We need a cleanroom robot that carries closed 300 mm wafer pods between stockers, load ports and tools. It should lift, turn and reach out in a straight line. Customers now do these moves by hand or with machines that take up too much floor. Expect about 60 a year.

It hangs in a round deck opening of 250 mm, on six M6 bolts on a 270 mm circle, with 450 mm below the deck for the body, its plugs and their cables. The pod sits on the SEMI E57 primary pins, and pod plus wafers weigh up to 15 kg. I want the pod's centre to get at least 430 mm out from the turning axis. Pulled in, robot and pod must turn inside a 600 mm circle. Stations stand all round, so give it at least 450 degrees of turn. The carrying surface must come down to 220 mm above the deck or lower and rise at least 130 mm from its lowest point. On time: full lift in 2 s, half a turn in 3 s, pod from over the axis to full reach in 2.5 s. It should come back to a taught place within 0.2 mm.

The room is ISO Class 1, and the space under the deck is exhausted. Our controller stands in its own cabinet with the motor amplifiers and gives 48 V for 400 W of motors, plus 24 V, 5 V and a two-channel stop circuit. No stop may tip the pod, and the load must not sink when power goes. Keep the robot under 40 kg without the pod, so that two people with a small hoist can swap it.

The designer's answer:

**What 15 kg at arm's length does**

The worst case is the arm fully out with a full pod. The payload alone puts 15 × 9.81 × 0.478 = 70 N m on the shoulder; with platform and links it is about 100. At the elbow it is 51 N m from the payload and about 70 in all.

The pod only rests on its pins. I estimate that it tips at about 0.23 g, so speeding up and braking are held to 0.15 g. At full turning speed with the arm out, the curve adds 0.12 g at a right angle to that, which makes 0.19 g in all. With the pod's middle 0.59 m above the guides, braking the reach at 0.15 g adds 13 N m. The lift screw stands 90 mm off the axis, so its 380 N can add another 34, and the lift guides see up to 147.

**Reaching 430 mm from inside a 600 mm circle**

A single slide would need a rail that always stands out past the circle, so it would have to telescope, with open guides close to the pod. I choose two equal links coupled by belts. All their bearings are rotary and easy to shield.

Without an offset between wrist and pod, each link would have to be 215 mm long. I put the pod's centre 214 mm ahead of the wrist and make the links 132.1 mm. Full reach is then 2 × 132.1 + 214 = 478 mm. With the pod over the axis, the wrist end of link 2 is the outermost point, 214 + 51 = 265 mm out. The price is 31 N m of payload moment at the wrist.

The shoulder pulley has 56 teeth and stands still on the turret; the elbow pulley has 28. The elbow therefore turns twice as fast as the shoulder, and the wrist runs on a straight line. A second belt, 28 to 56, keeps the platform's heading. No motor rides in the arm, which keeps it low: the carrying surface is 197.5 mm above the deck's face at the zero position.

**A column that rises through the deck**

Drives fixed in the base would need shafts that telescope by the whole lift. Instead both ride on a lifting carriage, the turn drive under it and the reach drive above it in a 140 mm column, and two rolling cable loops follow. Two size 20 rails guide the carriage, with two blocks each, 60 mm apart. Sideways, 147 N m gives 147 / 0.06 / 2 = 1,225 N per block, which is light for this size: short blocks are rated at about 7 kN. A brace ties the two cheeks together, so that they don't bend one by one.

A belt hoist would hang the full weight on its belt, and at a pulley radius of 20 mm it would need 7.6 N m. A 16 × 5 ball screw under 38.6 kg (380 N) needs only 0.3 N m, and through the 2:1 belt half of that at the motor. The 200 W motor's 0.64 N m could push with about 1,400 N; I rate the axis at 700. At 100 mm/s the motor turns at 2,400 rpm. Its spring-applied brake holds the load without power: that takes 0.15 N m, and such brakes hold at least the motor's rated torque.

**One bearing for the arm, none strained by another**

The overturning moment goes into an 80 × 120 × 16 crossed-roller bearing at the column's top, directly under link 1. The turn reducer has a bearing of its own far below. Bolted rigidly together, the two would fight over the axis, so the reducer drives the turret through a flat spring-steel flexure that is stiff only in torque.

Both rotary axes use the same pack: a 100 W motor, a 2:1 belt and a hollow 50:1 strain-wave reducer. That gives 0.32 × 100 × 0.7 = 22 N m. With the arm out the inertia is about 5 kg m² (3.4 from the payload's distance), and 0.15 g at the pod is 3.1 rad/s², so the turn needs about 16 N m. I limit both axes to 16 rated and 24 peak, because the first arm belt carries the difference of the two torques: 24 / 0.0446 = 540 N, against a working pull of about 700. The controller must hold that difference to 24 N m too.

The arm belts have the GT3 profile for positioning. Two set screws lock the shoulder pulley against play at its key, where the torque reverses.

**500 degrees without a slip ring**

A slip ring sheds brush dust. The leads instead twist on the axis between two clips 182 mm apart. The turn is 500 degrees, and a loose ring between the turret's dog and two buffers puts the hard stops 18 degrees past each end. From full speed with the arm out, a 0.15 g stop takes 23 degrees, so the controller must slow down before the end of the range.

**Keeping particles below the deck**

The gaps round the column and at the arm's joints are labyrinths of about 0.5 mm, in which nothing rubs. A fan draws an estimated 4 L/s down and out through a filter in the base. The sinking column displaces 0.0154 m² × 0.1 m/s = 1.54 L/s, so air still flows inward.

**Making sixty a year**

Casting tools don't pay at this number. Frame, links and platform are milled from 6061 and the column is turned, all anodised. Shafts and the arm's posts are turned from stainless 303 for their threads, keys and bearing seats. Guards, cable anchors and small plates are laser-cut stainless sheet. The cover is 2 mm aluminium, rolled with an open seam so that it springs over the base. Pockets under the platform save mass. Motors, reducers, screw, guides, bearings, belts and pulleys are bought.

Bearing widths vary, so three bearing caps and the wrist hub press on laminated shims that are peeled to a nip of 0.04 mm. That avoids matching turned parts to each bearing.

**Building and opening it**

Lift drive and rails go onto the base. The carriage with both packs, turret and column is built aside and lowered in, then the flange follows. The brace's second side is tightened only when the cheeks have found their distance. The arm, built aside as well, goes on next, then the platform and the cover. For service inside the body the robot is hoisted out of the deck, since the cover slides off downward and needs some 330 mm. With the arm and its shaft off, the column lifts off its carriage to bare the reach drive. The wrist belt is changed from above without touching the bearings.

**Check against the brief**

- Deck opening and bolts: met; the body is 247.9 mm across, with six holes on 270.
- Depth: met for the body; 338 mm, which leaves 112 for plugs and cables. Whether their length and bends fit has to be worked out.
- Pod seat: met, with three E57 pins.
- Setting down: missed at load ports that seat the pod on pins from below. The platform, 390 mm wide, fills the space under the pod and leaves such pins no way in. Before release it must get slots for them that are open to the front, and its own pins, which stand in the same places as a load port's, must move to the E57 secondary ones, if the buyer agrees; or the buyer must agree to stations that hold the pod by its top flange.
- Reach: met, 478 mm.
- Turning circle: met, 530 mm.
- Turn range: met, 500 degrees.
- Carrying height: met, 196.5 mm at the lower limit sensor.
- Lift: met, 146 mm between the limit sensors.
- Times with 15 kg: met by calculation. Lift 1.5 s; half turn 2.5 s with the arm out; reach about 2 s.
- Return within 0.2 mm: to be tested.
- ISO Class 1: to be tested.
- Supply: met; 200 + 2 × 100 W at 48 V, with 24 V for brake, fan and sensors and 5 V for the encoders.
- Stops: missed if the supply itself fails. While there is power, the controller brakes at 0.15 g before it is cut, which is to be tested; without a supply, turn and reach have no brakes and coast, and a pod that runs into an end stop can tip off its pins. Before the robot carries its first pod, the cabinet must therefore be given an energy store that keeps all its voltages up while the axes brake along their path, which from full turning speed takes 1.57 / 3.1 = 0.5 s. The cabinet isn't mine to change, so the store's size and its place there have to be agreed with the buyer.
- Load held without power: missed if the lift belt tears. The lift brake holds the load, but it is the only one and acts through a single belt. That belt carries only about 10 N of hanging load, but if it tears, the screw runs back and arm and pod sink on any hand below. I won't release the model that follows until a second spring-applied brake holds the ball screw itself, and a sensor on the screw drops that brake as soon as screw and motor no longer turn together; the motor's own encoder doesn't notice a torn belt. Room, mass and 24 V current for both, and how far the arm sinks before the brake grips, have to be worked out. The model that follows still has only the one lift brake; it lacks the second brake, the sensor on the screw, the cabinet's energy store and the platform's slots.
- Mass: estimated at 33 kg without the pod; adding up the parts gives nearer 36, and the specification says 37.2. All are under 40; to be weighed.

After the three misses above, the main weak spot is droop: I expect about 1.5 mm at the pod with the arm out and loaded. It is elastic, so stations must be taught with the load on, and the empty platform, which stands higher, must run in under a pod with more than those 1.5 mm to spare. A pod without its wafers, some 3 kg lighter, stands up to 0.3 mm higher than a full one; to stay within 0.2 mm, the controller must correct for that.

design.py (build123d, millimetres) builds the pieces and their assembly, and ends with product, the parts list, where each made piece names the folder of its shop programs. Its other words: bodies: what moves as one, the first standing still; joins: how the copies of a body hold; joints: a tree, each at 0 in the pose drawn; stops: copies that meet at the end of a range; couples: gears, screws, belts and cables; followers: pushed along until they touch; cables: drawn only; order: each copy with the way it comes from, and how far; show: about six seconds of the product at work; stands: false if it is held, hung or bolted down; mounted: what a wall, door or bench holds; pushed: stays until it is moved on; yearly: how many are made in a year; spec: the ratings, loads, sizes and flows of such a product; turn: leaves its place by turning; drives: what moves each axis; tools: tool points with their payload; unit: two parts of one bought reducer or screw. Part 1 of 5:

FILE: design.py
"""Cleanroom cassette transport robot: lift, turn and straight-line reach, carrying a 300 mm wafer pod."""

import math
from typing import NamedTuple

from build123d import *


# ---------------------------------------------------------------- axes
LINK = 132.1
FOLD = -39.5  # link 1 from the folded pose; the wrist stands 2 x LINK x sin(FOLD) from the body's axis
REACH_BACK = -259.1
LIFT_DOWN, LIFT_UP = -3, 147  # stroke
TURN = 500
BODY_ANGLE = -77  # where the sensor upright and its cover screws stand

# ---------------------------------------------------------------- shop standards
LEAD_IN = 0.5
EDGE_BREAK = 0.3  # on edges that a hand or a lead meets
PILOT_PLAY, LARGE_PILOT_PLAY = 0.04, 0.12  # comes off the spigot
RING_PRESS = 0.012  # for a bearing ring that nothing clamps
RING_NIP = 0.04  # what a cap squeezes its outer rings by, when its flange seats
NIP_SHIM_T, NIP_SHIM_STOCK, NIP_LEAF = 0.3, 0.7, 0.025  # the laminated shim under its nose: peeled for rings of full width, as bought, and one leaf
RING_FLOAT = 1  # room behind the sliding ring of a floating bearing
DOWEL_PRESS = 0.02  # the hole that keeps a dowel is reamed this much under size
DOWEL_TRAVEL = 0.3  # each way, along a dowel's slot
GUIDE_ROOM = 0.5  # a rail or block is pushed against one shoulder of its seat, and has this room to the other
SPIGOT_H, SPIGOT_SEAT = 3, 3.2
GAP = 0.5  # labyrinth gap between pieces that move
PITCH = {3: 0.5, 4: 0.7, 5: 0.8, 6: 1, 8: 1.25}
CLEARANCE = {3: 3.4, 4: 4.5, 5: 5.5, 6: 6.6, 8: 9}
COUNTERBORE = {3: 6.5, 4: 8, 5: 10, 6: 11}
CAP_HEAD = {3: 5.5, 4: 7, 5: 8.5, 6: 10, 8: 13}
KEY_FLATS = {3: 2.5, 4: 3, 5: 4, 6: 5, 8: 6}
SUNK_HEAD = 2.24  # ISO 10642 head, in diameters
FLAT = 0.5  # depth of the flats under set screws

# ---------------------------------------------------------------- body
BODY_D, COVER_T, COVER_Z = 247.9, 2, 10
BASE_D, BASE_T = 243.5, 16
FLANGE_D, FLANGE_T, FLANGE_Z = 288, 16.5, 338
MOUNT_CIRCLE = 270
VENTS, VENT_D, VENT_Z, VENT_ANGLE = 14, 12.5, 57, 15.7
VENT_SINK_D = VENT_D + 0.8  # breaks a vent's edge by 0.4 above and below, and by 0.25 at the sides
COVER_SCREW_Z = (30, 110, 124, 192.5)
SEAM_ANGLE, SEAM_GAP, SEAM_SCREWS = -90, 1, 2.5  # the cover's open seam lies on a rib, with a row of screws so many degrees to each side
UPRIGHT_IN, UPRIGHT_OUT, UPRIGHT_W = 96, 116, 50
UPRIGHT_H = FLANGE_Z - BASE_T
RIB_W, RIB_OUT, SEAM_RIB_W, SEAM_RIB_OUT = 8, 121.85, 18, 121.6
RAIL_ANGLES = (90, -90)
UPRIGHT_BOLTS, UPRIGHT_DOWELS, FRAME_DOWEL_D, FRAME_DOWEL_L = [(107, -18), (107, 18)], [(107, -8), (107, 8)], 5, 16
RAIL_SEAT, RAIL_W, RAIL_H, RAIL_L, RAIL_Z, RAIL_PITCH = 98, 20, 15.5, 290, 28, 60  # size 20 profile rail
RAIL_SEAT_SIDES = (-RAIL_W / 2, RAIL_W / 2 + GUIDE_ROOM)
RAIL_HOLE_Z = [RAIL_Z + 20 + RAIL_PITCH * k for k in range(5)]
BLOCK_W, BLOCK_L, GUIDE_H, BLOCK_BOLTS = 42, 50, 28, 32
BLOCK_Z = (78, 138)
BUFFER_D, BUFFER_H, BUFFER_R = 15, 10, 62
FAN, FAN_T, FAN_BOLTS, FAN_AT, FAN_PLATE_T = 40, 28, 32, (-8, 0), 3  # from the filter's centre
FILTER_AT, FILTER_D, FILTER_T, FILTER_CIRCLE = (-3, -8), 80, 8, 91
GASKET_T, GASKET_SQUEEZE = 2, 0.7  # foam on the filter's rim, which the guard presses against a ledge in the base
GUARD_D, GUARD_T, GUARD_SINK = 100, 1, 3
SOCKET_ANGLE, SOCKET_R, SOCKET_PLATE_T = 45, 81.5, 3
POWER_SOCKET_X, SIGNAL_SOCKET_X = -11.5, 19.5
BOARD_ANGLE, BOARD_R, BOARD_Z = -42, 102, 79
BOARD_W, BOARD_H, BOARD_T, BOARD_HOLE_X, BOARD_HOLE_Y = 72, 100, 1.6, 31, 45
POST, POST_H = 10, 113
PLUG_H = 9
PLUGS = {"lift low": (-24, 30), "lift home": (-16, 30), "lift high": (-8, 30), "lift encoder": (6, -24), "brake": (-6, -24), "fan": (-24, -24), "trunk": (-6, -38)}
EDGE_PLUGS = {"reach encoder": -17, "turn encoder": 0, "pod": 17}  # along the board's top edge; they open upward, so that their leads stay out of the carriage's way
EDGE_PLUG_MID = 3.5
POD_PEG_D, POD_PEG_IN, POD_PEG_TO_PADS = 3, 4.7, 5.82  # Micro-Fit 3.0 right-angle header: its peg, from the board's edge and from the middle of its pads
EARTH_STUDS, EARTH_PAD_D, EARTH_PAD, EARTH_WASHER_T = [(79, 6), (89, 6)], 9, 0.3, 0.5  # each on a spot face that is masked from the anodising
SENSOR_L, SENSOR_W, SENSOR_T, SENSOR_EYE, SENSOR_END = 22, 10, 4.5, 10, 9  # eye and cable end, from its screw
LEAD_PLUG_L, LEAD_PLUG_W, LEAD_PLUG_T, LEAD_PLUG_EAR = 16, 7, 4.5, 2.5
LIFT_SENSOR_Z, LIFT_SENSOR_Y = (149, 160, 308), -2  # the limit sensors see the flag 2 mm before the buffers
CLIP_REACH, CLIP_RISE, CLIP_W, CLIP_T, CLIP_BACK = 12, 6.2, 10, 1.2, 5  # DIN 3016 cushioned clip
LINER_D, LINER_BORE = 10.8, 8.4  # screwed shut on a bundle 9 across
FIXED_CLIP, MOVING_CLIP = (112, 190), (91, 100)  # radius and height of their screws
LOW_CLIP_Z, LIFT_CLIP_Z = 90, 50  # for the leads that rise from the power socket, and for the lift motor's
LOOP_GUARD_T, LOOP_GUARD_H, LOOP_GUARD_BOLTS, LOOP_GUARD_LEG, LOOP_GUARD_BEND = 1, 140, 120, 72, 50
LOOP_ARM, LOOP_ARM_BOLTS, LOOP_ARM_END = 10, (56, 65), 4

# ---------------------------------------------------------------- lift drive
SCREW_AT, LIFT_CENTRES = (-80, 41), 60.8
LIFT_MOTOR_AT = (SCREW_AT[0], SCREW_AT[1] - LIFT_CENTRES)
SCREW_D, SCREW_LEAD, SCREW_Z, SCREW_END_D, SCREW_JOURNAL_D = 16, 5, 13, 10, 12
E_CLIP_GROOVE, E_CLIP_D, E_CLIP_T = 8, 16, 1  # DIN 6799
DECK_Z, DECK_T, SPACER_D = 36, 8, 12
SPACER_PILOT, SPACER_SPIGOT, SPACER_SEAT = 8, 2, 2.2
DECK_TOP = DECK_Z + DECK_T
DECK_BOLTS = [(-112, 16), (-46, 24), (-63, 76), (-70, -75)]
SUPPORT_D, SUPPORT_H, SUPPORT_PILOT, SUPPORT_LIP, SUPPORT_CAP_T, SUPPORT_CIRCLE = 52, 20, 32, 2, 8, 43
NUT_D, NUT_L, NUT_FLANGE_D, NUT_FLANGE_T, NUT_CIRCLE = 28, 42, 48, 10, 38  # 16 x 5 flanged ball nut
NUT_BRACKET_D, NUT_BRACKET_T = 54, 20
BRACKET_T, BRACKET_SLIDE, LOCK_LEAN = 6, 5, 10
LIFT_SLOTS, LIFT_LOCK = [(36, 20), (36, -20), (-8, -38)], (36, 0)
LIFT_BELT_Z = 24  # underside of the pulleys' teeth
BELT_DIP_D, BELT_DIP = 46, 8  # a hollow in the base, through which the belt slips out under the screw

# ---------------------------------------------------------------- carriage, column and turret
CARRIAGE_Z, CARRIAGE_T, CARRIAGE_R, CARRIAGE_SINK = 165, 16, 75, 2
CHEEK_IN, CHEEK_T, CHEEK_LIP, CHEEK_W, CHEEK_HEAD_W, CHEEK_HEAD_H, CHEEK_TAG_Z = 50, 20, 3, 48, 104, 18, 57
BRACE_T, BRACE_Z, BRACE_WEB_TOP, BRACE_TOP, BRACE_GAP, BRACE_BOLT_Z = 10, 56, 104, 132, 94, (90, 122)
CHEEK_Z = BASE_T + BUFFER_H - LIFT_DOWN
CHEEK_MID = CHEEK_IN + CHEEK_T / 2
CHEEK_ROWS = [(CHEEK_MID, 46), (67, 35)]  # two rows of screws to the carriage, clear of the column
TOP_BUFFERS = [(-62, -50), (65, 44)]
COLUMN_D, COLUMN_BORE, COLUMN_TOP, COLUMN_CAP_T = 140, 124, 383.5, 6
COLUMN_Z = CARRIAGE_Z + CARRIAGE_T - CARRIAGE_SINK
COLUMN_CAP_Z = COLUMN_TOP - COLUMN_CAP_T
MAIN_BEARING_Z, MAIN_SHOULDER_D, MAIN_SHOULDER_H = 360, 111, 7
TURRET_D, TURRET_BORE, TURRET_FLOOR, TURRET_WAY, TURRET_SLOT, TURRET_PAD = 116, 100, 7, 68, 46, 1
HEAD_T, RING_NUT_D, RING_NUT_H = 8, 92, 10
OUTPUT_RING_H, OUTPUT_RING_BORE, OUTPUT_COLLAR_D = 10, 22, 76
FLEXURE_T, FLEXURE_BORE, FLEXURE_SLOT, FLEXURE_ARM, FLEXURE_FLATS = 2, 26, 2, 8, 98
STRAP_L, STRAP_W, INNER_STRAP, OUTER_STRAP = 30, 2, 37, 50
PAD_ANGLE, PAD_IN, PAD_W, PAD_BOLT_R, PAD_BOLT_PITCH = 117, 47, 19, 52.5, 10
STOP_R, STOP_ANGLE, STOP_PIN_D, STOP_PIN_L, STOP_BUFFER_D, STOP_BUFFER_BORE, STOP_BUFFER_H = 52, 117, 8, 20, 18, 7.8, 10
STOP_RING_D, STOP_RING_T, STOP_LUG_W, DOG_IN, DOG_W, DOG_H = 84, 16, 10, 50.5, 14, 10
# each way, to the carriage's buffers; the turret's dog adds 166.5, so the turn stops 18 degrees past its range
STOP_RING_TURN = round(STOP_ANGLE - math.degrees(math.asin((STOP_LUG_W + STOP_BUFFER_D) / 2 / STOP_R)), 1)
FLAG_AT, FLAG_T, FLAG_W, FLAG_H, FLAG_OUT = (68, 11), 1, 12, 15, 88

# ---------------------------------------------------------------- turn and reach drive packs, with heights from the top of the reducer's flange
TURN_PACK_Z, REACH_PACK_Z, PACK_SINK = 168, 340, 3
RATIO = 50
REDUCER_D, REDUCER_T, REDUCER_CIRCLE, REDUCER_COVER_D = 90, 20, 84, 64
OUTPUT_D, OUTPUT_H, OUTPUT_CIRCLE, OUTPUT_PILOT = 70, 20, 58, 45
INPUT_D, INPUT_BORE, INPUT_END = 26, 21, -42
HOUSING_D, HOUSING_H, HOUSING_FLOOR, HOUSING_WINDOW, HOUSING_NOTCH, HOUSING_PILOT = 96, 35, 6, 40, 25, 16
HOUSING_Z = -REDUCER_T - HOUSING_H
PACK_CENTRES = 33.1
PACK_SLOTS, PACK_LOCK = [(-14.5, 30), (-14.5, -30)], (-25, 28)
FOOT_D, FOOT_T, FOOT_SPIGOT, FOOT_CIRCLE, SHAFT_D = 36, 6, 5, 28, 20
ANCHOR_T, ANCHOR_W, ANCHOR_BOLT_X, ANCHOR_DROPS, ANCHOR_END = 3, 12, (-19, -27), (37, 27), 6  # its clip hangs so far under the turn drive, and under the reach drive
BUSH_BORE, BUSH_L, BUSH_FLANGE_D, BUSH_FLANGE_T, BUSH_PRESS = 11, 9, 15, 1, 0.06  # in the cable guide's mouths
FOOT_Z = HOUSING_Z + HOUSING_FLOOR
FLEXURE_Z = TURN_PACK_Z + OUTPUT_H + OUTPUT_RING_H
TURRET_Z = FLEXURE_Z + FLEXURE_T + TURRET_PAD
OUTER_SHAFT_Z, OUTER_PILOT_D, OUTER_PILOT_H, OUTER_COLLAR_D, OUTER_COLLAR_T = REACH_PACK_Z + OUTPUT_H, 44, 8, 91, 3.5
OUTER_ANGLE = -15  # of its holes, in link 1

# ---------------------------------------------------------------- arm
LINK1_Z, LINK1_H, LINK1_R, LINK1_CENTRES, ELBOW_R = 385, 67, 60, 101, 47.5
LID1_T, LID1_END, ELBOW_CAP_T = 8, 87, 5.5
LINK2_Z, LINK2_H, LID2_T, WRIST_R = 458, 39.5, 3, 51
SIDE_SCREW_X, SIDE_SCREW_Z = 69, (20.5, 49)
SIDE_HOLE_ANGLE, SIDE_HOLE_Z = 57, 15.5  # square to link 1's far round end
FLOOR_PLATE_PROUD = 1.5
WALL, FLOOR1, FLOOR2, POCKET1_END, WRIST_WALL = 8, 10, 7, 82, 3.5
WELL_R, WELL_START, WELL_H, WELL_FLARE, FLOOR_PLATE_SINK = 36, 79, 38, 7, 5
ELBOW_BEARING_Z, WRIST_BEARING_Z, WRIST_SPREAD = 426, 473, 6
ELBOW_NOSE_D, ELBOW_CAP_CIRCLE = 73, 82
HUB_D, HUB_FLANGE_D, HUB_FLANGE_T, HUB_CIRCLE, HUB_END_D, HUB_END_L, HUB_END_CIRCLE, HUB_BORE = 46, 64, 5, 55, 24, 6, 30, 20
POST_D, POST_SHANK_D, POST_FOOT_D, POST_FOOT_T, POST_BORE, POST_TOP = 16, 19, 44, 5, 8, 488
WRIST_PILOT_D, WRIST_FOOT_D, WRIST_NECK_D, WRIST_HUB_Z, WRIST_HUB_D, WRIST_CIRCLE = 24, 68, 68, 501, 80, 61.5
SLEEVE_D, SLEEVE_FLANGE_D, SLEEVE_FLANGE_T, SLEEVE_CIRCLE = 70, 84, 4.5, 76.5  # the flange ends at the roots of the pulley's grooves, so that the belt slides on over it
WRIST_SET, WRIST_SLOT_W, WRIST_SUNK = 4, 3.6, 6.5  # degrees each way, over half a tooth
LEAD_SLOT_W, LEAD_SLOT_H, LEAD_GROOVE_ANGLE, LEAD_GROOVE_L = 7, 4, 165, 59  # the lead's 6 x 3.5 plug passes
IDLER_AT, IDLER_D, ECCENTRIC = (68, 18.8), 40, 2.5
SHIM_D, SHIM_T, POST_SHIM_D = 21, 1.5, 20
BELT1_Z, BELT2_Z = LINK1_Z + FLOOR1 + SHIM_T, LINK2_Z + FLOOR2 + SHIM_T  # undersides of the pulleys' teeth
REACH_PIN_R, REACH_PIN_L, REACH_PIN_PROUD = 36, 28, 13
STOP_BAR_X, STOP_BAR_L, STOP_BAR_T, STOP_BAR_H = -20, 105, 10, 18  # its buffers stand 7 degrees past each end of the reach
PLUG_BRACKET_T = 3

# ---------------------------------------------------------------- the way of the sensors' lead and the bond wire through the arm
# Each list gives distances along one straight run, from the axis at which the run starts or ends.
TRAY_ANGLE, TRAY_Z, TRAY_SPAN, TRAY_SIDES, TRAY_NECK = -11, 57.5, (9, 66), (-11.5, 7.5), (37, 52)  # the plug bracket's shelf, 3 over the reach pin
TRAY_CLIPS, TRAY_PLUG, TRAY_TAGS, TRAY_DROP = (17, 62), (41, 10.6), (44.5, 53), 75
WELL_CLIP, WELL_TURN = 22, 108  # on the floor plate: from the drop, and where the leads turn toward the post
BRIDGE_T, BRIDGE_SPAN, BRIDGE_SIDES, BRIDGE_POSTS, LID2_HOLLOW = 1, (9, 50), (-11.5, 4.5), (36, 46), 1.5  # its underside is 1 over the post pulley
STANDOFF_H, STANDOFF_STUD, STANDOFF_PAD_D, STANDOFF_PAD = 30, 6, 8, 0.5
GROOVE_DROP, GROOVE_CLIP = 80, 67
PLATFORM_CLIP, PLATFORM_TAG = 16, 36.5
LEAD_CLIP_REACH, LEAD_CLIP_W, LEAD_CLIP_T, LEAD_CLIP_H, TAG_D = 7, 6, 0.8, 2.3, 7
POWER_D, ENCODER_D, BRAKE_D, SENSOR_D = 4.5, 4.5, 3, 2.5

# ---------------------------------------------------------------- platform and pod; x from the wrist
PLATFORM_Z, PLATFORM_T, PLATFORM_SKIN = 516.5, 19, 6
PLATFORM_HALF = [(0, 50), (78, 50), (53, 195), (299, 195), (324, 93), (376, 78)]
SCALLOP_R = 55
PLATFORM_CORNER_R = 0.5
TOOL_PILOT, TOOL_CIRCLE = 40, 60
POD_X = 214
PIN_AT = [(POD_X - 80, -115), (POD_X - 80, 115), (POD_X + 120, 0)]  # SEMI E57 primary pin set
PIN_D, PIN_H, PIN_SHANK_D, PIN_SHANK_L, PIN_PRESS = 12, 13, 8, 12, 0.03
POD_SETTLE = 0.05  # how far the plastic grooves give on the pins
POD_PLUG_X, POD_SENSOR_SINK = 50, 7  # plug
POD_FORK, POD_SENSORS = (70, 0), [(44, 22), (250, -5.5)]  # where the lead forks; distance and direction from there to each sensor
LEAD_COVER_D, LEAD_COVER_W, LEAD_COVER_L, LEAD_COVER_T = 76, 36, 86, 1
POD_R, POD_BACK, POD_FRONT, POD_BOTTOM, POD_TOP, POD_WALL, POD_BASE_T = 166, 157, -146, 2.5, 296.5, 3, 16
DOOR_W, DOOR_H, DOOR_T, DOOR_MID = 358, 305, 25, 159.5
SHELVES, SHELF_PITCH, SHELF_Z, SHELF_L = 25, 10, 39, 131
TOP_FLANGE, TOP_FLANGE_T, TOP_POST_H, TOP_POSTS = 141, 8, 17, 102
HANDLE_AT, HANDLE_L, HANDLE_H, HANDLE_OUT, HANDLE_TILT = (-46, 131.5), 146, 33, 36, 15
HANDLE_PAD_L, HANDLE_PAD_H, HANDLE_PAD_T = 160, 48, 3


class Belt(NamedTuple):
    """A toothed belt's size, and its pulleys' groove: a round root, flanks that open outward, and rounded tips."""
    pitch: float
    cord: float  # from the pulley's tips to the pitch line
    back: float  # thickness over the tips
    groove_d: float
    groove_depth: float
    flank: float  # degrees
    tip_radius: float
    width: float


class Pulley(NamedTuple):
    belt: Belt
    teeth: int

    pitch_r = property(lambda self: self.teeth * self.belt.pitch / (2 * math.pi))
    tip_d = property(lambda self: round(2 * (self.pitch_r - self.belt.cord), 2))
    rim_d = property(lambda self: round(self.tip_d + 4.6))
    groove_r = property(lambda self: self.tip_d / 2 - self.belt.groove_depth + self.belt.groove_d / 2)
    face = property(lambda self: self.belt.width + 2 * BELT_PLAY)
    top = property(lambda self: self.face + RIM_T)
    height = property(lambda self: self.face + 2 * RIM_T)


ARM_BELT = Belt(5, 0.57, 1.9, 2.9, 2, 18, 0.5, 25)  # GT3 5MGT, the profile for positioning without backlash
LIFT_BELT, PACK_BELT = Belt(5, 0.57, 1.7, 3.2, 2.15, 6, 0.45, 9), Belt(3, 0.38, 1.2, 1.85, 1.25, 12, 0.25, 9)  # HTD 5M and 3M
ARM_LARGE, ARM_SMALL = Pulley(ARM_BELT, 56), Pulley(ARM_BELT, 28)
LIFT_LARGE, LIFT_SMALL = Pulley(LIFT_BELT, 36), Pulley(LIFT_BELT, 18)
PACK_LARGE, PACK_SMALL = Pulley(PACK_BELT, 40), Pulley(PACK_BELT, 20)
PULLEY_HUB_H, RIM_T, BELT_PLAY = 6, 1, 0.5


class Key(NamedTuple):
    """A DIN 6885 A parallel key, with the depths of its seat in the shaft and of its way in the hub."""
    width: float
    length: float
    seat: float
    way: float


LONG_KEY, SHORT_KEY, SCREW_KEY = Key(5, 25, 3, 2.3), Key(5, 20, 3, 2.3), Key(3, 14, 1.8, 1.4)


class Bearing(NamedTuple):
    bore: float
    outside: float
    width: float


MAIN_BEARING, ELBOW_BEARING, WRIST_BEARING, SCREW_BEARING = Bearing(80, 120, 16), Bearing(40, 62, 12), Bearing(35, 55, 10), Bearing(12, 28, 8)
TOP_BEARING, SHAFT_BEARING, POST_BEARING, IDLER_BEARING = Bearing(10, 26, 8), Bearing(17, 30, 7), Bearing(17, 26, 5), Bearing(17, 30, 7)


class Locknut(NamedTuple):
    name: str
    outside: float
    height: float
    nose: float
    grams: float


SCREW_NUT, SHOULDER_NUT, WRIST_NUT = Locknut("KM1", 22, 4, 17, 7), Locknut("KM3", 28, 5, 24, 13), Locknut("KM6", 45, 7, 38, 43)


class Servo(NamedTuple):
    side: float
    length: float
    flange_t: float
    pilot_d: float
    circle: float
    screw: int
    screws: int
    shaft_d: float
    shaft_l: float
    plugs: tuple  # direction and height of each plug
    key: Key = None


PACK_SERVO = Servo(40, 68.5, 5, 30, 46, 4, 2, 8, 25, ((-90, 25), (90, 48)))
LIFT_SERVO = Servo(60, 108, 6.5, 50, 70, 5, 4, 14, 30, ((-90, 31), (-90, 62), (-90, 86)), SHORT_KEY)
SERVO_PLUG, SERVO_PLUG_W = 6.5, 13


class Wheel(NamedTuple):
    """A stock pulley with a hub. A keyed one has two flanges and two set screws; the others a flange at the hub, and a set screw for a flat."""
    pulley: Pulley
    bore: float
    hub_d: float
    screw: int
    screw_l: float
    key: Key = None

    angles = property(lambda self: (120, 240) if self.key else (0,))


SCREW_WHEEL, LIFT_WHEEL = Wheel(LIFT_LARGE, SCREW_END_D, 24, 4, 6, SCREW_KEY), Wheel(LIFT_SMALL, LIFT_SERVO.shaft_d, 23, 3, 4, LIFT_SERVO.key)
INPUT_WHEEL, PACK_WHEEL = Wheel(PACK_LARGE, INPUT_D, 34, 3, 4), Wheel(PACK_SMALL, PACK_SERVO.shaft_d, 16, 3, 4)


# ================================================================ holes, turned sections and keys
class Holes(NamedTuple):
    """Like holes. Each place is a mouth, with its z pointing out of the metal."""
    kind: str
    size: float
    depth: float
    places: list
    through: bool = True
    sunk: float = 0

    @property
    def seats(self):
        """Where the screws' heads bear."""
        return [place * Pos(0, 0, -self.sunk) for place in self.places]


class Thread(NamedTuple):
    """A fine thread on a turned piece, between two heights, and the relief that it runs out into."""
    d: float
    pitch: float
    low: float
    high: float

    root = property(lambda self: self.d - 1.5 * self.pitch)
    run_out = property(lambda self: self.pitch + 1)
    at_top = property(lambda self: [(self.d, self.low - self.run_out), (self.root, self.low), (self.d, self.high)])
    at_bottom = property(lambda self: [(self.d, self.high), (self.root, self.high + self.run_out)])


def tapped(size, depth, places, through=False):
    return Holes("tap", size, depth, places, through)


def reamed(d, depth, places, through=False):
    return Holes("ream", d, depth, places, through)


def slotted(d, depth, places, through=False):
    """Slots for dowels, along each place's x. They clock a piece that a pilot or another dowel locates."""
    return Holes("slot", d + PILOT_PLAY, depth, places, through)


def drilled(d, depth, places, through=True):
    return Holes("drill", d, depth, places, through)


def clearance(size, depth, places):
    return drilled(CLEARANCE[size], depth, places)


def counterbored(size, depth, places, sunk=None):
    return Holes("counterbore", size, depth, places, sunk=sunk or size + 0.5)


def countersunk(size, depth, places):
    return Holes("countersink", size, depth, places)


def polar(r, angle):
    return r * math.cos(math.radians(angle)), r * math.sin(math.radians(angle))


def ring_of(d, count, start=0, step=None):
    return [polar(d / 2, start + k * (step or 360 / count)) for k in range(count)]


def corners(x, y):
    return [(-x, -y), (x, -y), (x, y), (-x, y)]


def moved(points, by=(0, 0), angles=(0,)):
    """The points shifted, then turned about the origin by each angle."""
    return [tuple((Rot(0, 0, a) * Pos(x + by[0], y + by[1])).position)[:2] for a in angles for x, y in points]


def on_top(points, z):
    return [Pos(x, y, z) for x, y in points]


def beneath(points, z=0):
    return [Pos(x, y, z) * Rot(180, 0, 0) for x, y in points]


def on_side(angle, r, z, across=0):
    """A place on an upright face, r from the axis, that looks toward angle."""
    return Rot(0, 0, angle) * Pos(r, across, z) * Rot(0, 90, 0)


def radial(places):
    """The places, each turned so that its x points away from the axis."""
    return [Pos(p.position) * Rot(0, 0, math.degrees(math.atan2(p.position.Y, p.position.X))) * Rot(*p.orientation) for p in places]


def slot_mouths(holes):
    return [slot((-DOWEL_TRAVEL, 0), (DOWEL_TRAVEL, 0), holes.size).moved(place) for place in holes.places]


FROM_MOUTH = (Align.CENTER, Align.CENTER, Align.MAX)
STANDING = (Align.CENTER, Align.CENTER, Align.MIN)


def drill(*sets):
    """Cuts sets of holes in the part that is being built."""
    for holes in sets:
        size, screw_passes = holes.size, holes.kind in ("counterbore", "countersink")
        if holes.kind == "slot":
            for mouth in slot_mouths(holes):
                extrude(mouth, -holes.depth, mode=Mode.SUBTRACT)
            continue
        with Locations(*holes.places):
            Cylinder((CLEARANCE[size] if screw_passes else size) / 2, holes.depth, align=FROM_MOUTH, mode=Mode.SUBTRACT)
            if holes.kind == "counterbore":
                Cylinder(COUNTERBORE[size] / 2, holes.sunk, align=FROM_MOUTH, mode=Mode.SUBTRACT)
            elif holes.kind == "countersink":
                Cone(size / 2, SUNK_HEAD * size / 2, (SUNK_HEAD - 1) * size / 2, align=FROM_MOUTH, mode=Mode.SUBTRACT)
            elif holes.kind == "tap" and not holes.through:
                Cylinder((size - PITCH[size]) / 2, holes.depth + 3 * PITCH[size], align=FROM_MOUTH, mode=Mode.SUBTRACT)
            elif holes.kind == "ream" and not holes.through:
                Cylinder(round(size - 0.2, 1) / 2, holes.depth + 1, align=FROM_MOUTH, mode=Mode.SUBTRACT)


def section(bottom, outside, inside=((0, None),), lead_in=LEAD_IN, rim=None):
    """Half section (r, z) of a turned piece. Both lists go up in steps of (diameter, z of the step's top; None for the piece's top).
    Every edge gets a lead-in, except those of a thread relief; rim: a larger one on the top's outer edge."""
    top = outside[-1][1]

    def chain(steps):
        tops = [top if z is None else z for _, z in steps]
        return [(d / 2, z) for (d, _), low, high in zip(steps, [bottom, *tops], tops) for z in (low, high)]

    reliefs = {z for a, b, c in zip(outside, outside[1:], outside[2:]) if a[0] > b[0] < c[0] and b[1] - a[1] < 4 for z in (a[1], b[1])}
    outer = chain(outside)
    points, result = outer + chain(inside)[::-1], []
    for k, here in enumerate(points):
        back, on = Vector(points[k - 1]) - Vector(here), Vector(points[(k + 1) % len(points)]) - Vector(here)
        if here[0] and on.cross(back).Z > 0 and not (k < len(outer) and here[1] in reliefs):
            size = min(rim if rim and k == len(outer) - 1 else lead_in, 0.6 * back.length, 0.6 * on.length)
            result += [tuple(Vector(here) + way.normalized() * size)[:2] for way in (back, on)]
        else:
            result.append(here)
    return result


def lathe_sketch(points):
    with BuildSketch(Plane.XZ) as sketch:
        Polygon(*points, align=None)
    return sketch.sketch


def at_height(sketch, z):
    return sketch.moved(Pos(0, 0, z))


def pocket(sketch, low, high):
    extrude(at_height(sketch, low), high - low, dir=(0, 0, 1), mode=Mode.SUBTRACT)


def seat(d, depth, place):
    """A round seat with its lead-in."""
    with Locations(place):
        Cylinder(d / 2, depth, align=FROM_MOUTH, mode=Mode.SUBTRACT)
        Cone(d / 2, d / 2 + LEAD_IN, LEAD_IN, align=FROM_MOUTH, mode=Mode.SUBTRACT)


def break_mouths(*mouths):
    """Breaks the edges of holes, each set given as (diameter, places)."""
    for d, places in mouths:
        with Locations(*places):
            Cone(d / 2, d / 2 + EDGE_BREAK, EDGE_BREAK, align=FROM_MOUTH, mode=Mode.SUBTRACT)


def rounded_slab(length, width, radius, at=(0, 0), angle=0):
    with BuildSketch() as sketch:
        with Locations(at):
            RectangleRounded(length, width, radius, rotation=angle)
    return sketch.sketch


def slot(start, end, width):
    with BuildSketch() as sketch:
        SlotCenterPoint(((start[0] + end[0]) / 2, (start[1] + end[1]) / 2), end, width)
    return sketch.sketch


def near(sketch, *points):
    """The sketch's corners nearest to the points."""
    return [sketch.vertices().sort_by_distance((x, y, 0))[0] for x, y in points]


def bent_section(back, corner, leg, t, angle):
    """A strip that lies on z = 0 from x = -back, and is bent up at x = corner, round a radius of its thickness."""
    end, inner = Vector(corner, 0) + Vector(polar(leg, angle)), (corner - t * math.tan(math.radians(angle / 2)), t)
    with BuildSketch() as sketch:
        Polygon((-back, 0), (corner, 0), end, end + Vector(polar(t, angle + 90)), inner, (-back, t), align=None)
        fillet(near(sketch, (corner, 0)), 2 * t)
        fillet(near(sketch, inner), t)
    return sketch.sketch.moved(Plane.XZ.location)


def strip(span, sides, radius=2):
    """A rounded rectangle between two values of x and two of y."""
    return rounded_slab(span[1] - span[0], sides[1] - sides[0], radius, (sum(span) / 2, sum(sides) / 2))


def beside(run, at, side=-1):
    """The place of a lead clip's or bond tag's screw, to the right (-1) or left (1) of the leads that follow a frame's x."""
    return run * Pos(at, side * LEAD_CLIP_REACH) * Rot(0, 0, 90 + 90 * side)


def key_sketch(key):
    return slot(((key.width - key.length) / 2, 0), ((key.length - key.width) / 2, 0), key.width)


def key_place(key, shaft_d, z):
    """The middle of a key seat's floor."""
    return on_side(0, shaft_d / 2 - key.seat, z)


def key_seat(key, place):
    extrude(key_sketch(key).moved(place), key.width, mode=Mode.SUBTRACT)


def flat_on(d, low, high):
    with Locations((d / 2 - FLAT, 0, low)):
        Box(d, d, high - low, align=(Align.MIN, Align.CENTER, Align.MIN), mode=Mode.SUBTRACT)


# ================================================================ frame
SOCKET_PLACE = Rot(0, 0, SOCKET_ANGLE) * Pos(SOCKET_R, 0, BASE_T)
SOCKET_PLATE_BOLTS = corners(22, 34)
POST_AT = [(BOARD_R + POST / 2, side * BOARD_HOLE_X) for side in (-1, 1)]
FAN_PLATE_BOLTS, GUARD_BOLTS = ring_of(FILTER_CIRCLE, 3), ring_of(FILTER_CIRCLE, 3, 60)
ALL_UPRIGHT_BOLTS = moved(UPRIGHT_BOLTS, angles=(0, *RAIL_ANGLES))
HOLE_DOWELS, SLOT_DOWELS = [moved([dowel], angles=RAIL_ANGLES) for dowel in UPRIGHT_DOWELS]  # at each end of a rail upright, one stands in a hole and one in a slot
FRAME_DOWEL_SEAT = FRAME_DOWEL_L / 2 + GAP

BASE_HOLES = {
    "uprights": counterbored(6, BASE_T, beneath(ALL_UPRIGHT_BOLTS)),
    "dowels": reamed(FRAME_DOWEL_D, FRAME_DOWEL_SEAT, on_top(HOLE_DOWELS, BASE_T)),
    "dowel slots": slotted(FRAME_DOWEL_D, FRAME_DOWEL_SEAT, on_top(SLOT_DOWELS, BASE_T)),
    "posts": counterbored(4, BASE_T, beneath(moved(POST_AT, angles=[BOARD_ANGLE]))),
    "guard": tapped(3, 7, beneath(moved(GUARD_BOLTS, FILTER_AT), GUARD_SINK)),
    "deck": tapped(5, BASE_T - SPACER_SEAT, beneath(DECK_BOLTS), through=True),
    "buffers": tapped(4, 8, on_top(moved([(BUFFER_R, 0)], angles=RAIL_ANGLES), BASE_T)),
    "fan plate": tapped(3, 7, on_top(moved(FAN_PLATE_BOLTS, FILTER_AT), BASE_T)),
    "earth": tapped(4, 9, on_top(EARTH_STUDS, BASE_T - EARTH_PAD)),
    "sockets": tapped(3, 8, on_top(moved(SOCKET_PLATE_BOLTS, (SOCKET_R, 0), [SOCKET_ANGLE]), BASE_T)),
}
AIR_D, FILTER_RIM_D = FILTER_D - 4, FILTER_D - 0.2
FILTER_LEDGE_Z = GUARD_SINK + FILTER_T + GASKET_T - GASKET_SQUEEZE


def socket_window():
    return rounded_slab(59, 60, 7, polar(SOCKET_R, SOCKET_ANGLE), SOCKET_ANGLE)


def make_base():
    with BuildPart() as base:
        Cylinder(BASE_D / 2, BASE_T, align=STANDING)
        chamfer(base.edges().filter_by(GeomType.CIRCLE), LEAD_IN)
        pocket(socket_window(), 0, BASE_T)
        with Locations(FILTER_AT):
            Cylinder(GUARD_D / 2 + GAP, GUARD_SINK, align=STANDING, mode=Mode.SUBTRACT)
            Cylinder(FILTER_D / 2, FILTER_LEDGE_Z, align=STANDING, mode=Mode.SUBTRACT)
            Hole(AIR_D / 2)
        seat(BELT_DIP_D, BELT_DIP, Pos(*SCREW_AT, BASE_T))
        for place in on_top(DECK_BOLTS, BASE_T):
            seat(SPACER_PILOT, SPACER_SEAT, place)
        drill(drilled(EARTH_PAD_D, EARTH_PAD, on_top(EARTH_STUDS, BASE_T)), *BASE_HOLES.values())
    return base.part


FLANGE_BORE, FLANGE_EDGE, TOP_SEAT_DEPTH, TOP_RELIEF_D = COLUMN_D + 2 * GAP, 1, 9, 20
LABYRINTH_Z, LABYRINTH_W = (3, 7, 11), 2  # grooves round the column
DECK_BOLT_AT, LEVELLING_AT = ring_of(MOUNT_CIRCLE, 6, 30), ring_of(MOUNT_CIRCLE, 3, 60)
FLANGE_HOLES = {
    "uprights": counterbored(6, FLANGE_T, on_top(ALL_UPRIGHT_BOLTS, FLANGE_T)),
    "dowels": reamed(FRAME_DOWEL_D, FRAME_DOWEL_SEAT, beneath(HOLE_DOWELS)),
    "dowel slots": slotted(FRAME_DOWEL_D, FRAME_DOWEL_SEAT, beneath(SLOT_DOWELS)),
    "deck bolts": clearance(6, FLANGE_T, on_top(DECK_BOLT_AT, FLANGE_T)),
    "levelling": tapped(8, FLANGE_T, on_top(LEVELLING_AT, FLANGE_T), through=True),
    "buffers": tapped(4, 8, beneath(TOP_BUFFERS)),
}
RIM_HOLES = [(FLANGE_HOLES["deck bolts"].size, DECK_BOLT_AT), (FLANGE_HOLES["levelling"].size, LEVELLING_AT)]
FLANGE_TOP_MOUTHS = [(d, on_top(points, FLANGE_T)) for d, points in (*RIM_HOLES, (COUNTERBORE[6], ALL_UPRIGHT_BOLTS))]
FLANGE_LOW_MOUTHS = [(d, beneath(points)) for d, points in RIM_HOLES]


def make_flange():
    with BuildPart() as flange:
        Cylinder(FLANGE_D / 2, FLANGE_T, align=STANDING)
        chamfer(flange.edges().sort_by(Axis.Z)[-1], FLANGE_EDGE)
        chamfer(flange.edges().sort_by(Axis.Z)[0], EDGE_BREAK)
        seat(FLANGE_BORE, FLANGE_T, Rot(180, 0, 0))
        chamfer(flange.faces().sort_by(Axis.Z)[-1].inner_wires()[0].edges(), EDGE_BREAK)
        with Locations(*[(0, 0, z) for z in LABYRINTH_Z]):
            Cylinder(FLANGE_BORE / 2 + LABYRINTH_W, LABYRINTH_W, align=STANDING, mode=Mode.SUBTRACT)
        seat(TOP_BEARING.outside - RING_PRESS, TOP_SEAT_DEPTH, *beneath([SCREW_AT]))
        with Locations(SCREW_AT):
            Cylinder(TOP_RELIEF_D / 2, TOP_SEAT_DEPTH + RING_FLOAT, align=STANDING, mode=Mode.SUBTRACT)
        drill(*FLANGE_HOLES.values())
        break_mouths(*FLANGE_TOP_MOUTHS, *FLANGE_LOW_MOUTHS)
    return flange.part


VENT_ANGLES = [a for k in range(VENTS) if abs((a := VENT_ANGLE + k * 360 / VENTS) - SEAM_ANGLE % 360) > 10]  # none at the seam
COVER_HOLES = {
    "vents": drilled(VENT_D, 2 * COVER_T, [on_side(a, BODY_D / 2, VENT_Z - COVER_Z) for a in VENT_ANGLES]),
    "screws": countersunk(3, 2 * COVER_T, [on_side(a, BODY_D / 2, z - COVER_Z) for a in (0, SEAM_ANGLE - SEAM_SCREWS, SEAM_ANGLE + SEAM_SCREWS) for z in COVER_SCREW_Z]),
}
COVER_H = FLANGE_Z - COVER_Z - GAP


def make_cover():
    """Sprung open at its seam, it passes over the base; its screws draw it onto the ribs."""
    with BuildPart() as cover:
        Cylinder(BODY_D / 2, COVER_H, align=STANDING)
        Hole(BODY_D / 2 - COVER_T)
        with Locations(Rot(0, 0, SEAM_ANGLE)):
            Box(BODY_D, SEAM_GAP, COVER_H, align=(Align.MIN, Align.CENTER, Align.MIN), mode=Mode.SUBTRACT)
        chamfer(cover.edges().filter_by(Axis.Z).group_by(Axis.Y)[0], EDGE_BREAK)
        drill(*COVER_HOLES.values())
        with Locations(*COVER_HOLES["vents"].places):
            Cone(VENT_SINK_D / 2 - 1, VENT_SINK_D / 2 + 1, 2, mode=Mode.SUBTRACT)
    return cover.part


UPRIGHT_HOLES = {"feet": tapped(6, 14, beneath(UPRIGHT_BOLTS)), "heads": tapped(6, 14, on_top(UPRIGHT_BOLTS, UPRIGHT_H))}
RAIL_UPRIGHT_HOLES = {
    **UPRIGHT_HOLES,
    "dowels": reamed(FRAME_DOWEL_D - DOWEL_PRESS, FRAME_DOWEL_L / 2, beneath(UPRIGHT_DOWELS) + on_top(UPRIGHT_DOWELS, UPRIGHT_H)),
    "cover": tapped(3, 7, [on_side(side * SEAM_SCREWS, RIB_OUT, z - BASE_T) for side in (-1, 1) for z in COVER_SCREW_Z]),
    "rail": tapped(5, 11, [on_side(180, -RAIL_SEAT, z - BASE_T) for z in RAIL_HOLE_Z]),
    "clip": tapped(4, 9, [on_side(-90, UPRIGHT_W / 2, LIFT_CLIP_Z - BASE_T, FIXED_CLIP[0])]),
}
SENSOR_UPRIGHT_HOLES = {
    **UPRIGHT_HOLES,
    "cover": tapped(3, 7, [on_side(0, RIB_OUT, z - BASE_T) for z in COVER_SCREW_Z]),
    "sensors": tapped(3, 7, [on_side(180, -UPRIGHT_IN, z - BASE_T, -LIFT_SENSOR_Y) for z in LIFT_SENSOR_Z]),
    "clips": tapped(4, 9, [on_side(a, UPRIGHT_W / 2, z - BASE_T, -math.copysign(FIXED_CLIP[0], a))
                           for a, z in [*[(a, FIXED_CLIP[1] + up) for a in RAIL_ANGLES for up in (0, LOOP_GUARD_BOLTS)], (RAIL_ANGLES[0], LOW_CLIP_Z)]]),
}


def upright_section(rib_w, rib_out):
    """A flat bar with a rib at its back, on which the cover bears. Its origin is on the body's axis."""
    with BuildSketch() as sketch:
        with Locations((UPRIGHT_IN, 0)):
            Rectangle(UPRIGHT_OUT - UPRIGHT_IN, UPRIGHT_W, align=(Align.MIN, Align.CENTER))
            Rectangle(rib_out - UPRIGHT_IN, rib_w, align=(Align.MIN, Align.CENTER))
    return sketch.sketch


def make_rail_upright():
    """The rail is pushed against the seat's -y shoulder while its screws are tightened."""
    with BuildPart() as upright:
        extrude(upright_section(SEAM_RIB_W, SEAM_RIB_OUT), UPRIGHT_H)
        with Locations((0, RAIL_SEAT_SIDES[0])):
            Box(RAIL_SEAT, RAIL_W + GUIDE_ROOM, UPRIGHT_H, align=Align.MIN, mode=Mode.SUBTRACT)
        drill(*RAIL_UPRIGHT_HOLES.values())
    return upright.part


def make_sensor_upright():
    with BuildPart() as upright:
        extrude(upright_section(RIB_W, RIB_OUT), UPRIGHT_H)
        drill(*SENSOR_UPRIGHT_HOLES.values())
    return upright.part


LOOP_GUARD_CORNER = FIXED_CLIP[0] - UPRIGHT_IN
LOOP_GUARD_HOLES = clearance(4, LOOP_GUARD_T, on_top([(0, side * LOOP_GUARD_BOLTS / 2) for side in (-1, 1)], LOOP_GUARD_T))


def make_loop_guard():
    """Stands between a cable loop and the carriage. The loop rolls in the space between it and the cover."""
    with BuildPart() as guard:
        extrude(bent_section(CLIP_BACK, LOOP_GUARD_CORNER, LOOP_GUARD_LEG, LOOP_GUARD_T, LOOP_GUARD_BEND), LOOP_GUARD_H / 2, both=True)
        drill(LOOP_GUARD_HOLES)
    return guard.part


BOARD_POST_HOLES = {
    "foot": tapped(4, 10, beneath([(0, 0)])),
    "board": tapped(3, POST, [on_side(180, POST / 2, BOARD_Z - BASE_T + side * BOARD_HOLE_Y) for side in (-1, 1)], through=True),
}


def make_board_post():
    with BuildPart() as post:
        Box(POST, POST, POST_H, align=STANDING)
        drill(*BOARD_POST_HOLES.values())
    return post.part


BOARD_HOLES = drilled(3.2, BOARD_T, on_top(corners(BOARD_HOLE_X, BOARD_HOLE_Y), BOARD_T))


def make_board():
    with BuildPart() as board:
        Box(BOARD_W, BOARD_H, BOARD_T, align=STANDING)
        drill(BOARD_HOLES, drilled(POD_PEG_D, BOARD_T, on_top([(EDGE_PLUGS["pod"], BOARD_H / 2 - POD_PEG_IN)], BOARD_T)))
    return board.part


POWER_SOCKET_D, POWER_SOCKET_BOLTS = 23, corners(11.3, 11.3)  # M23 square-flange receptacle
SIGNAL_SOCKET_BOLTS, SIGNAL_CUT_OUT = [(0, -23.5), (0, 23.5)], (11.2, 41.4)  # D-sub, shell size B, mounted from the front
SOCKET_PLATE_HOLES = {
    "base": clearance(3, SOCKET_PLATE_T, on_top(SOCKET_PLATE_BOLTS, SOCKET_PLATE_T)),
    "power": tapped(3, SOCKET_PLATE_T, on_top(moved(POWER_SOCKET_BOLTS, (POWER_SOCKET_X, 0)), SOCKET_PLATE_T), through=True),
    "signal": tapped(3, SOCKET_PLATE_T, beneath(moved(SIGNAL_SOCKET_BOLTS, (SIGNAL_SOCKET_X, 0))), through=True),
}


def socket_plate_outline():
    with BuildSketch() as sketch:
        RectangleRounded(67, 76, 10)
        with Locations((POWER_SOCKET_X, 0)):
            Circle(POWER_SOCKET_D / 2 + 0.2, mode=Mode.SUBTRACT)
        with Locations((SIGNAL_SOCKET_X, 0)):
            RectangleRounded(*SIGNAL_CUT_OUT, 2, mode=Mode.SUBTRACT)
        with Locations(*SOCKET_PLATE_BOLTS):
            Circle(CLEARANCE[3] / 2, mode=Mode.SUBTRACT)
    return sketch.sketch


def make_socket_plate():
    with BuildPart() as plate:
        extrude(socket_plate_outline(), SOCKET_PLATE_T)
        drill(SOCKET_PLATE_HOLES["power"], SOCKET_PLATE_HOLES["signal"])
    return plate.part


FAN_PLATE_HOLES = tapped(3, FAN_PLATE_T, on_top(moved(corners(FAN_BOLTS / 2, FAN_BOLTS / 2), FAN_AT), FAN_PLATE_T), through=True)


def fan_plate_outline():
    with BuildSketch() as sketch:
        Circle(FILTER_D / 2 + 2)
        with Locations(*FAN_PLATE_BOLTS):
            Circle(5)
            Circle(CLEARANCE[3] / 2, mode=Mode.SUBTRACT)
        with Locations(FAN_AT):
            Circle(FAN / 2 - 1, mode=Mode.SUBTRACT)
    return sketch.sketch

def make_fan_plate():
    with BuildPart() as plate:
        extrude(fan_plate_outline(), FAN_PLATE_T)
        drill(FAN_PLATE_HOLES)
    return plate.part


def guard_outline():
    with BuildSketch() as sketch:
        Circle(GUARD_D / 2)
        for y in range(-35, 36, 7):
            with Locations((0, y)):
                SlotOverall(round(2 * math.sqrt((AIR_D / 2) ** 2 - y * y)) - 2, 5, mode=Mode.SUBTRACT)
        with Locations(*GUARD_BOLTS):
            Circle(CLEARANCE[3] / 2, mode=Mode.SUBTRACT)
    return sketch.sketch


def make_filter_guard():
    with BuildPart() as guard:
        extrude(guard_outline(), GUARD_T)
    return guard.part


# ================================================================ lift drive
SUPPORT_BOLTS = ring_of(SUPPORT_CIRCLE, 4, 45)
DECK_HOLES = {
    "base": clearance(5, DECK_T, on_top(DECK_BOLTS, DECK_T)),
    "support": countersunk(4, DECK_T, beneath(moved(SUPPORT_BOLTS, SCREW_AT))),
    "bracket": tapped(5, DECK_T, on_top(moved(LIFT_SLOTS, LIFT_MOTOR_AT), DECK_T), through=True),
}


def deck_outline():
    with BuildSketch() as sketch:
        Polygon((-36, -53), (-36, 55), (-62, 87), (-104, 57), (-119.5, 18), (-112, -45), (-72, -87), align=None)
        fillet(sketch.vertices(), 9)
    return sketch.sketch


def motor_slot(at, width, angle):
    """The opening through which a motor's pulley passes, long enough for tensioning."""
    half = polar(BRACKET_SLIDE / 2, angle)
    return slot((at[0] - half[0], at[1] - half[1]), (at[0] + half[0], at[1] + half[1]), width)


def deck_slot():
    return motor_slot(LIFT_MOTOR_AT, LIFT_SMALL.rim_d + 2, 90)


def make_deck():
    with BuildPart() as deck:
        extrude(deck_outline(), DECK_T, dir=(0, 0, 1))
        pocket(deck_slot(), 0, DECK_T)
        seat(SUPPORT_PILOT, DECK_T, Pos(*SCREW_AT, DECK_T))
        for place in beneath(DECK_BOLTS):
            seat(SPACER_PILOT, SPACER_SEAT, place)
        drill(*DECK_HOLES.values())
    return deck.part


SPACER_H = DECK_Z - BASE_T
DECK_SPACER = section(-SPACER_SPIGOT, [(SPACER_PILOT - PILOT_PLAY, 0), (SPACER_D, SPACER_H), (SPACER_PILOT - PILOT_PLAY, SPACER_H + SPACER_SPIGOT)], [(CLEARANCE[5], None)], 0.3)


def make_deck_spacer():
    """Its spigots locate the deck on the base, and so the ball screw under its top bearing."""
    with BuildPart() as spacer:
        revolve(lathe_sketch(DECK_SPACER), Axis.Z)
    return spacer.part


def bracket_holes(servo, lock):
    return {
        "motor": tapped(servo.screw, BRACKET_T, on_top(ring_of(servo.circle, servo.screws, 45), BRACKET_T), through=True),
        "lock": tapped(3, BRACKET_T + 1, [lock * Pos(0, 0, BRACKET_T + 0.5)], through=True),
    }


LIFT_LOCK_PLACE, PACK_LOCK_PLACE = Pos(*LIFT_LOCK) * Rot(-LOCK_LEAN, 0, 0), Pos(*PACK_LOCK) * Rot(0, -LOCK_LEAN, 0)
LIFT_BRACKET_HOLES, PACK_BRACKET_HOLES = bracket_holes(LIFT_SERVO, LIFT_LOCK_PLACE), bracket_holes(PACK_SERVO, PACK_LOCK_PLACE)


def lift_bracket_outline():
    with BuildSketch() as sketch:
        Polygon((43, -30), (43, 30), (-30, 30), (-30, -30), (-14, -47), (2, -47), (19, -30), align=None)
        fillet(sketch.vertices(), 5)
    return sketch.sketch


def lift_bracket_slots():
    return [motor_slot(at, CLEARANCE[5], 90) for at in LIFT_SLOTS]


def make_lift_bracket():
    with BuildPart() as bracket:
        extrude(lift_bracket_outline(), BRACKET_T, dir=(0, 0, 1))
        seat(LIFT_SERVO.pilot_d, BRACKET_T, Pos(0, 0, BRACKET_T))
        for opening in lift_bracket_slots():
            pocket(opening, 0, BRACKET_T)
        drill(*LIFT_BRACKET_HOLES.values())
    return bracket.part


SUPPORT_NOSE_BORE = 23
SUPPORT = section(-SPIGOT_H, [(SUPPORT_PILOT - PILOT_PLAY, 0), (SUPPORT_D, SUPPORT_H)], [(24, SUPPORT_LIP), (SCREW_BEARING.outside, None)])
SUPPORT_HOLES = clearance(4, SUPPORT_H, on_top(SUPPORT_BOLTS, SUPPORT_H))
SUPPORT_CAP = section(SUPPORT_LIP + 2 * SCREW_BEARING.width - SUPPORT_H + NIP_SHIM_T - RING_NIP, [(SCREW_BEARING.outside - 0.1, 0), (SUPPORT_D, SUPPORT_CAP_T)],
                      [(SUPPORT_NOSE_BORE, 0), (SCREW_D + 2 * GAP, None)])
SUPPORT_CAP_HOLES = tapped(4, SUPPORT_CAP_T, on_top(SUPPORT_BOLTS, SUPPORT_CAP_T), through=True)


def make_screw_support():
    with BuildPart() as support:
        revolve(lathe_sketch(SUPPORT), Axis.Z)
        drill(SUPPORT_HOLES)
    return support.part


def make_support_cap():
    with BuildPart() as cap:
        revolve(lathe_sketch(SUPPORT_CAP), Axis.Z)
        drill(SUPPORT_CAP_HOLES)
    return cap.part


NUT_BOLTS, NUT_BRACKET_BOLTS = ring_of(NUT_CIRCLE, 4, 45), ring_of(42, 2, 90)
NUT_BRACKET = section(0, [(NUT_BRACKET_D, NUT_BRACKET_T)], [(NUT_D, None)])
NUT_BRACKET_HOLES = {"nut": tapped(5, 12, beneath(NUT_BOLTS)), "carriage": tapped(5, 12, on_top(NUT_BRACKET_BOLTS, NUT_BRACKET_T))}


def make_nut_bracket():
    with BuildPart() as bracket:
        revolve(lathe_sketch(NUT_BRACKET), Axis.Z)
        drill(*NUT_BRACKET_HOLES.values())
    return bracket.part


# ================================================================ carriage and column
CHEEK_H = CARRIAGE_Z - CHEEK_Z
CHEEK_BOLTS = [(r, side * across) for r, across in CHEEK_ROWS for side in (-1, 1)]
CHEEK_HOLES = {
    "blocks": counterbored(5, CHEEK_T, [on_side(180, -CHEEK_IN, z - CHEEK_Z, side * BLOCK_BOLTS / 2) for z in BLOCK_Z for side in (-1, 1)], 9.5),
    "carriage": tapped(6, 11, on_top(CHEEK_BOLTS, CHEEK_H)),
    "dowel": reamed(5 - DOWEL_PRESS, 8, on_top([(CHEEK_MID, 0)], CHEEK_H)),
    "loop arm": tapped(4, 8, [on_side(a, CHEEK_W / 2, MOVING_CLIP[1] - CHEEK_Z, -math.copysign(r, a)) for a in RAIL_ANGLES for r in LOOP_ARM_BOLTS]),
    "brace": tapped(8, 17.5, [on_side(a, CHEEK_W / 2, z - CHEEK_Z, -math.copysign(CHEEK_MID, a)) for a in RAIL_ANGLES for z in BRACE_BOLT_Z]),
    "bond": tapped(3, 7, [on_side(-90, CHEEK_W / 2, CHEEK_TAG_Z - CHEEK_Z, CHEEK_MID)]),
}
CHEEK_OUT, CHANNEL_SIDES = CHEEK_IN + CHEEK_T, (-BLOCK_W / 2, BLOCK_W / 2 + GUIDE_ROOM)


def cheek_outline():
    with BuildSketch() as sketch:
        Rectangle(CHEEK_W, CHEEK_H, align=(Align.CENTER, Align.MIN))
        with Locations((0, CHEEK_H)):
            Rectangle(CHEEK_HEAD_W, CHEEK_HEAD_H, align=(Align.CENTER, Align.MAX))
        fillet(near(sketch, (-CHEEK_W / 2, CHEEK_H - CHEEK_HEAD_H), (CHEEK_W / 2, CHEEK_H - CHEEK_HEAD_H)), 12)
    return sketch.sketch.moved(Plane.YZ.offset(CHEEK_IN).location)


def make_cheek():
    """Its two blocks are pushed against the channel's -y lip, which is square to its top and so sets the column upright."""
    with BuildPart() as cheek:
        extrude(cheek_outline(), CHEEK_T + CHEEK_LIP, dir=(1, 0, 0))
        with Locations((CHEEK_OUT, CHANNEL_SIDES[0])):
            Box(CHEEK_LIP, BLOCK_W + GUIDE_ROOM, CHEEK_H, align=Align.MIN, mode=Mode.SUBTRACT)
        chamfer(cheek.edges().filter_by(Axis.Z).group_by(Axis.X)[-1].sort_by(SortBy.LENGTH)[-2:], LEAD_IN)
        drill(*CHEEK_HOLES.values())
    return cheek.part


BRACE_HOLES = clearance(8, BRACE_T, on_top([(side * CHEEK_MID, z - BRACE_Z) for side in (-1, 1) for z in BRACE_BOLT_Z], BRACE_T))


def brace_outline():
    """Its horns stand either side of the turn drive."""
    with BuildSketch() as sketch:
        Rectangle(2 * CHEEK_OUT, BRACE_TOP - BRACE_Z, align=(Align.CENTER, Align.MIN))
        with Locations((0, BRACE_WEB_TOP - BRACE_Z)):
            Rectangle(BRACE_GAP, BRACE_TOP, align=(Align.CENTER, Align.MIN), mode=Mode.SUBTRACT)
        fillet(sketch.vertices(), 8)
    return sketch.sketch


def make_brace():
    """Closes cheeks and carriage to a frame, so that a moment toward a rail is mostly push and pull in the cheeks: 113 N m tilts the column 0.55 mrad."""
    with BuildPart() as brace:
        extrude(brace_outline(), BRACE_T)
        drill(BRACE_HOLES)
    return brace.part


LOOP_ARM_L = MOVING_CLIP[0] - LOOP_ARM_BOLTS[0] + 2 * LOOP_ARM_END
LOOP_ARM_HOLES = {
    "cheek": clearance(4, LOOP_ARM, [on_side(0, LOOP_ARM / 2, r - LOOP_ARM_BOLTS[0] + LOOP_ARM_END) for r in LOOP_ARM_BOLTS]),
    "clip": tapped(4, LOOP_ARM, [on_side(0, LOOP_ARM / 2, LOOP_ARM_L - LOOP_ARM_END)], through=True),
}


def make_loop_arm():
    """Holds the moving end of a cable loop so far out that the loop's plane passes the carriage."""
    with BuildPart() as arm:
        Box(LOOP_ARM, LOOP_ARM, LOOP_ARM_L, align=STANDING)
        drill(*LOOP_ARM_HOLES.values())
    return arm.part


DRIVE_BOLTS = ring_of(REDUCER_CIRCLE, 10, 45, 30)
# all clear of the cheeks, so that the column comes off upward and bares the reach drive
COLUMN_BOLTS = [polar((COLUMN_D + COLUMN_BORE) / 4, side * a) for a in (22, 43, 137, 169) for side in (-1, 1)]
CARRIAGE_FLOOR = CARRIAGE_T - CARRIAGE_SINK
OUTPUT_WAY = OUTPUT_D + 2 * GAP
CARRIAGE_HOLES = {
    "cheeks": clearance(6, CARRIAGE_T, on_top(moved(CHEEK_BOLTS, angles=RAIL_ANGLES), CARRIAGE_T)),
    "nut bracket": clearance(5, CARRIAGE_T, on_top(moved(NUT_BRACKET_BOLTS, SCREW_AT), CARRIAGE_T)),
    "stop pins": reamed(STOP_PIN_D - DOWEL_PRESS, STOP_PIN_L - STOP_BUFFER_H, on_top([polar(STOP_R, side * STOP_ANGLE) for side in (1, -1)], CARRIAGE_FLOOR)),
    "key": drilled(6, CARRIAGE_FLOOR, on_top([(-PAD_BOLT_R, 0)], CARRIAGE_FLOOR)),  # the flexure's outer screws are tightened through it, once the main bearing is in
    "column": counterbored(4, CARRIAGE_FLOOR, beneath(COLUMN_BOLTS)),
    "reducer": tapped(3, 7, beneath(DRIVE_BOLTS, PACK_SINK)),
    "dowel": reamed(FRAME_DOWEL_D, FRAME_DOWEL_SEAT, beneath([(0, CHEEK_MID)])),
    "flag": tapped(3, 7, beneath([FLAG_AT])),
}


def carriage_outline():
    lobe = [(-CARRIAGE_R, -35), (-58, -CARRIAGE_R), (52, -CARRIAGE_R), (CARRIAGE_R, -42), (CARRIAGE_R, 42), (52, CARRIAGE_R), (-84, CARRIAGE_R), (-106, 47), (-102, 19), (-CARRIAGE_R, 5)]
    with BuildSketch() as sketch:
        Polygon(*lobe, align=None)
        fillet(sketch.vertices(), 12)
    return sketch.sketch


def dowel_slot():
    """The second cheek finds its own distance from the first, so that the rails don't strain each other."""
    return slot((0, -CHEEK_MID - 1), (0, -CHEEK_MID + 1), FRAME_DOWEL_D + PILOT_PLAY)


def make_carriage():
    with BuildPart() as carriage:
        extrude(carriage_outline(), CARRIAGE_T, dir=(0, 0, 1))
        seat(COLUMN_D, CARRIAGE_SINK, Pos(0, 0, CARRIAGE_T))
        seat(REDUCER_D, PACK_SINK, Rot(180, 0, 0))
        Hole(OUTPUT_WAY / 2)
        with Locations(SCREW_AT):
            Hole(NUT_D / 2 + GAP)
        pocket(dowel_slot(), 0, FRAME_DOWEL_SEAT)
        drill(*CARRIAGE_HOLES.values())
    return carriage.part
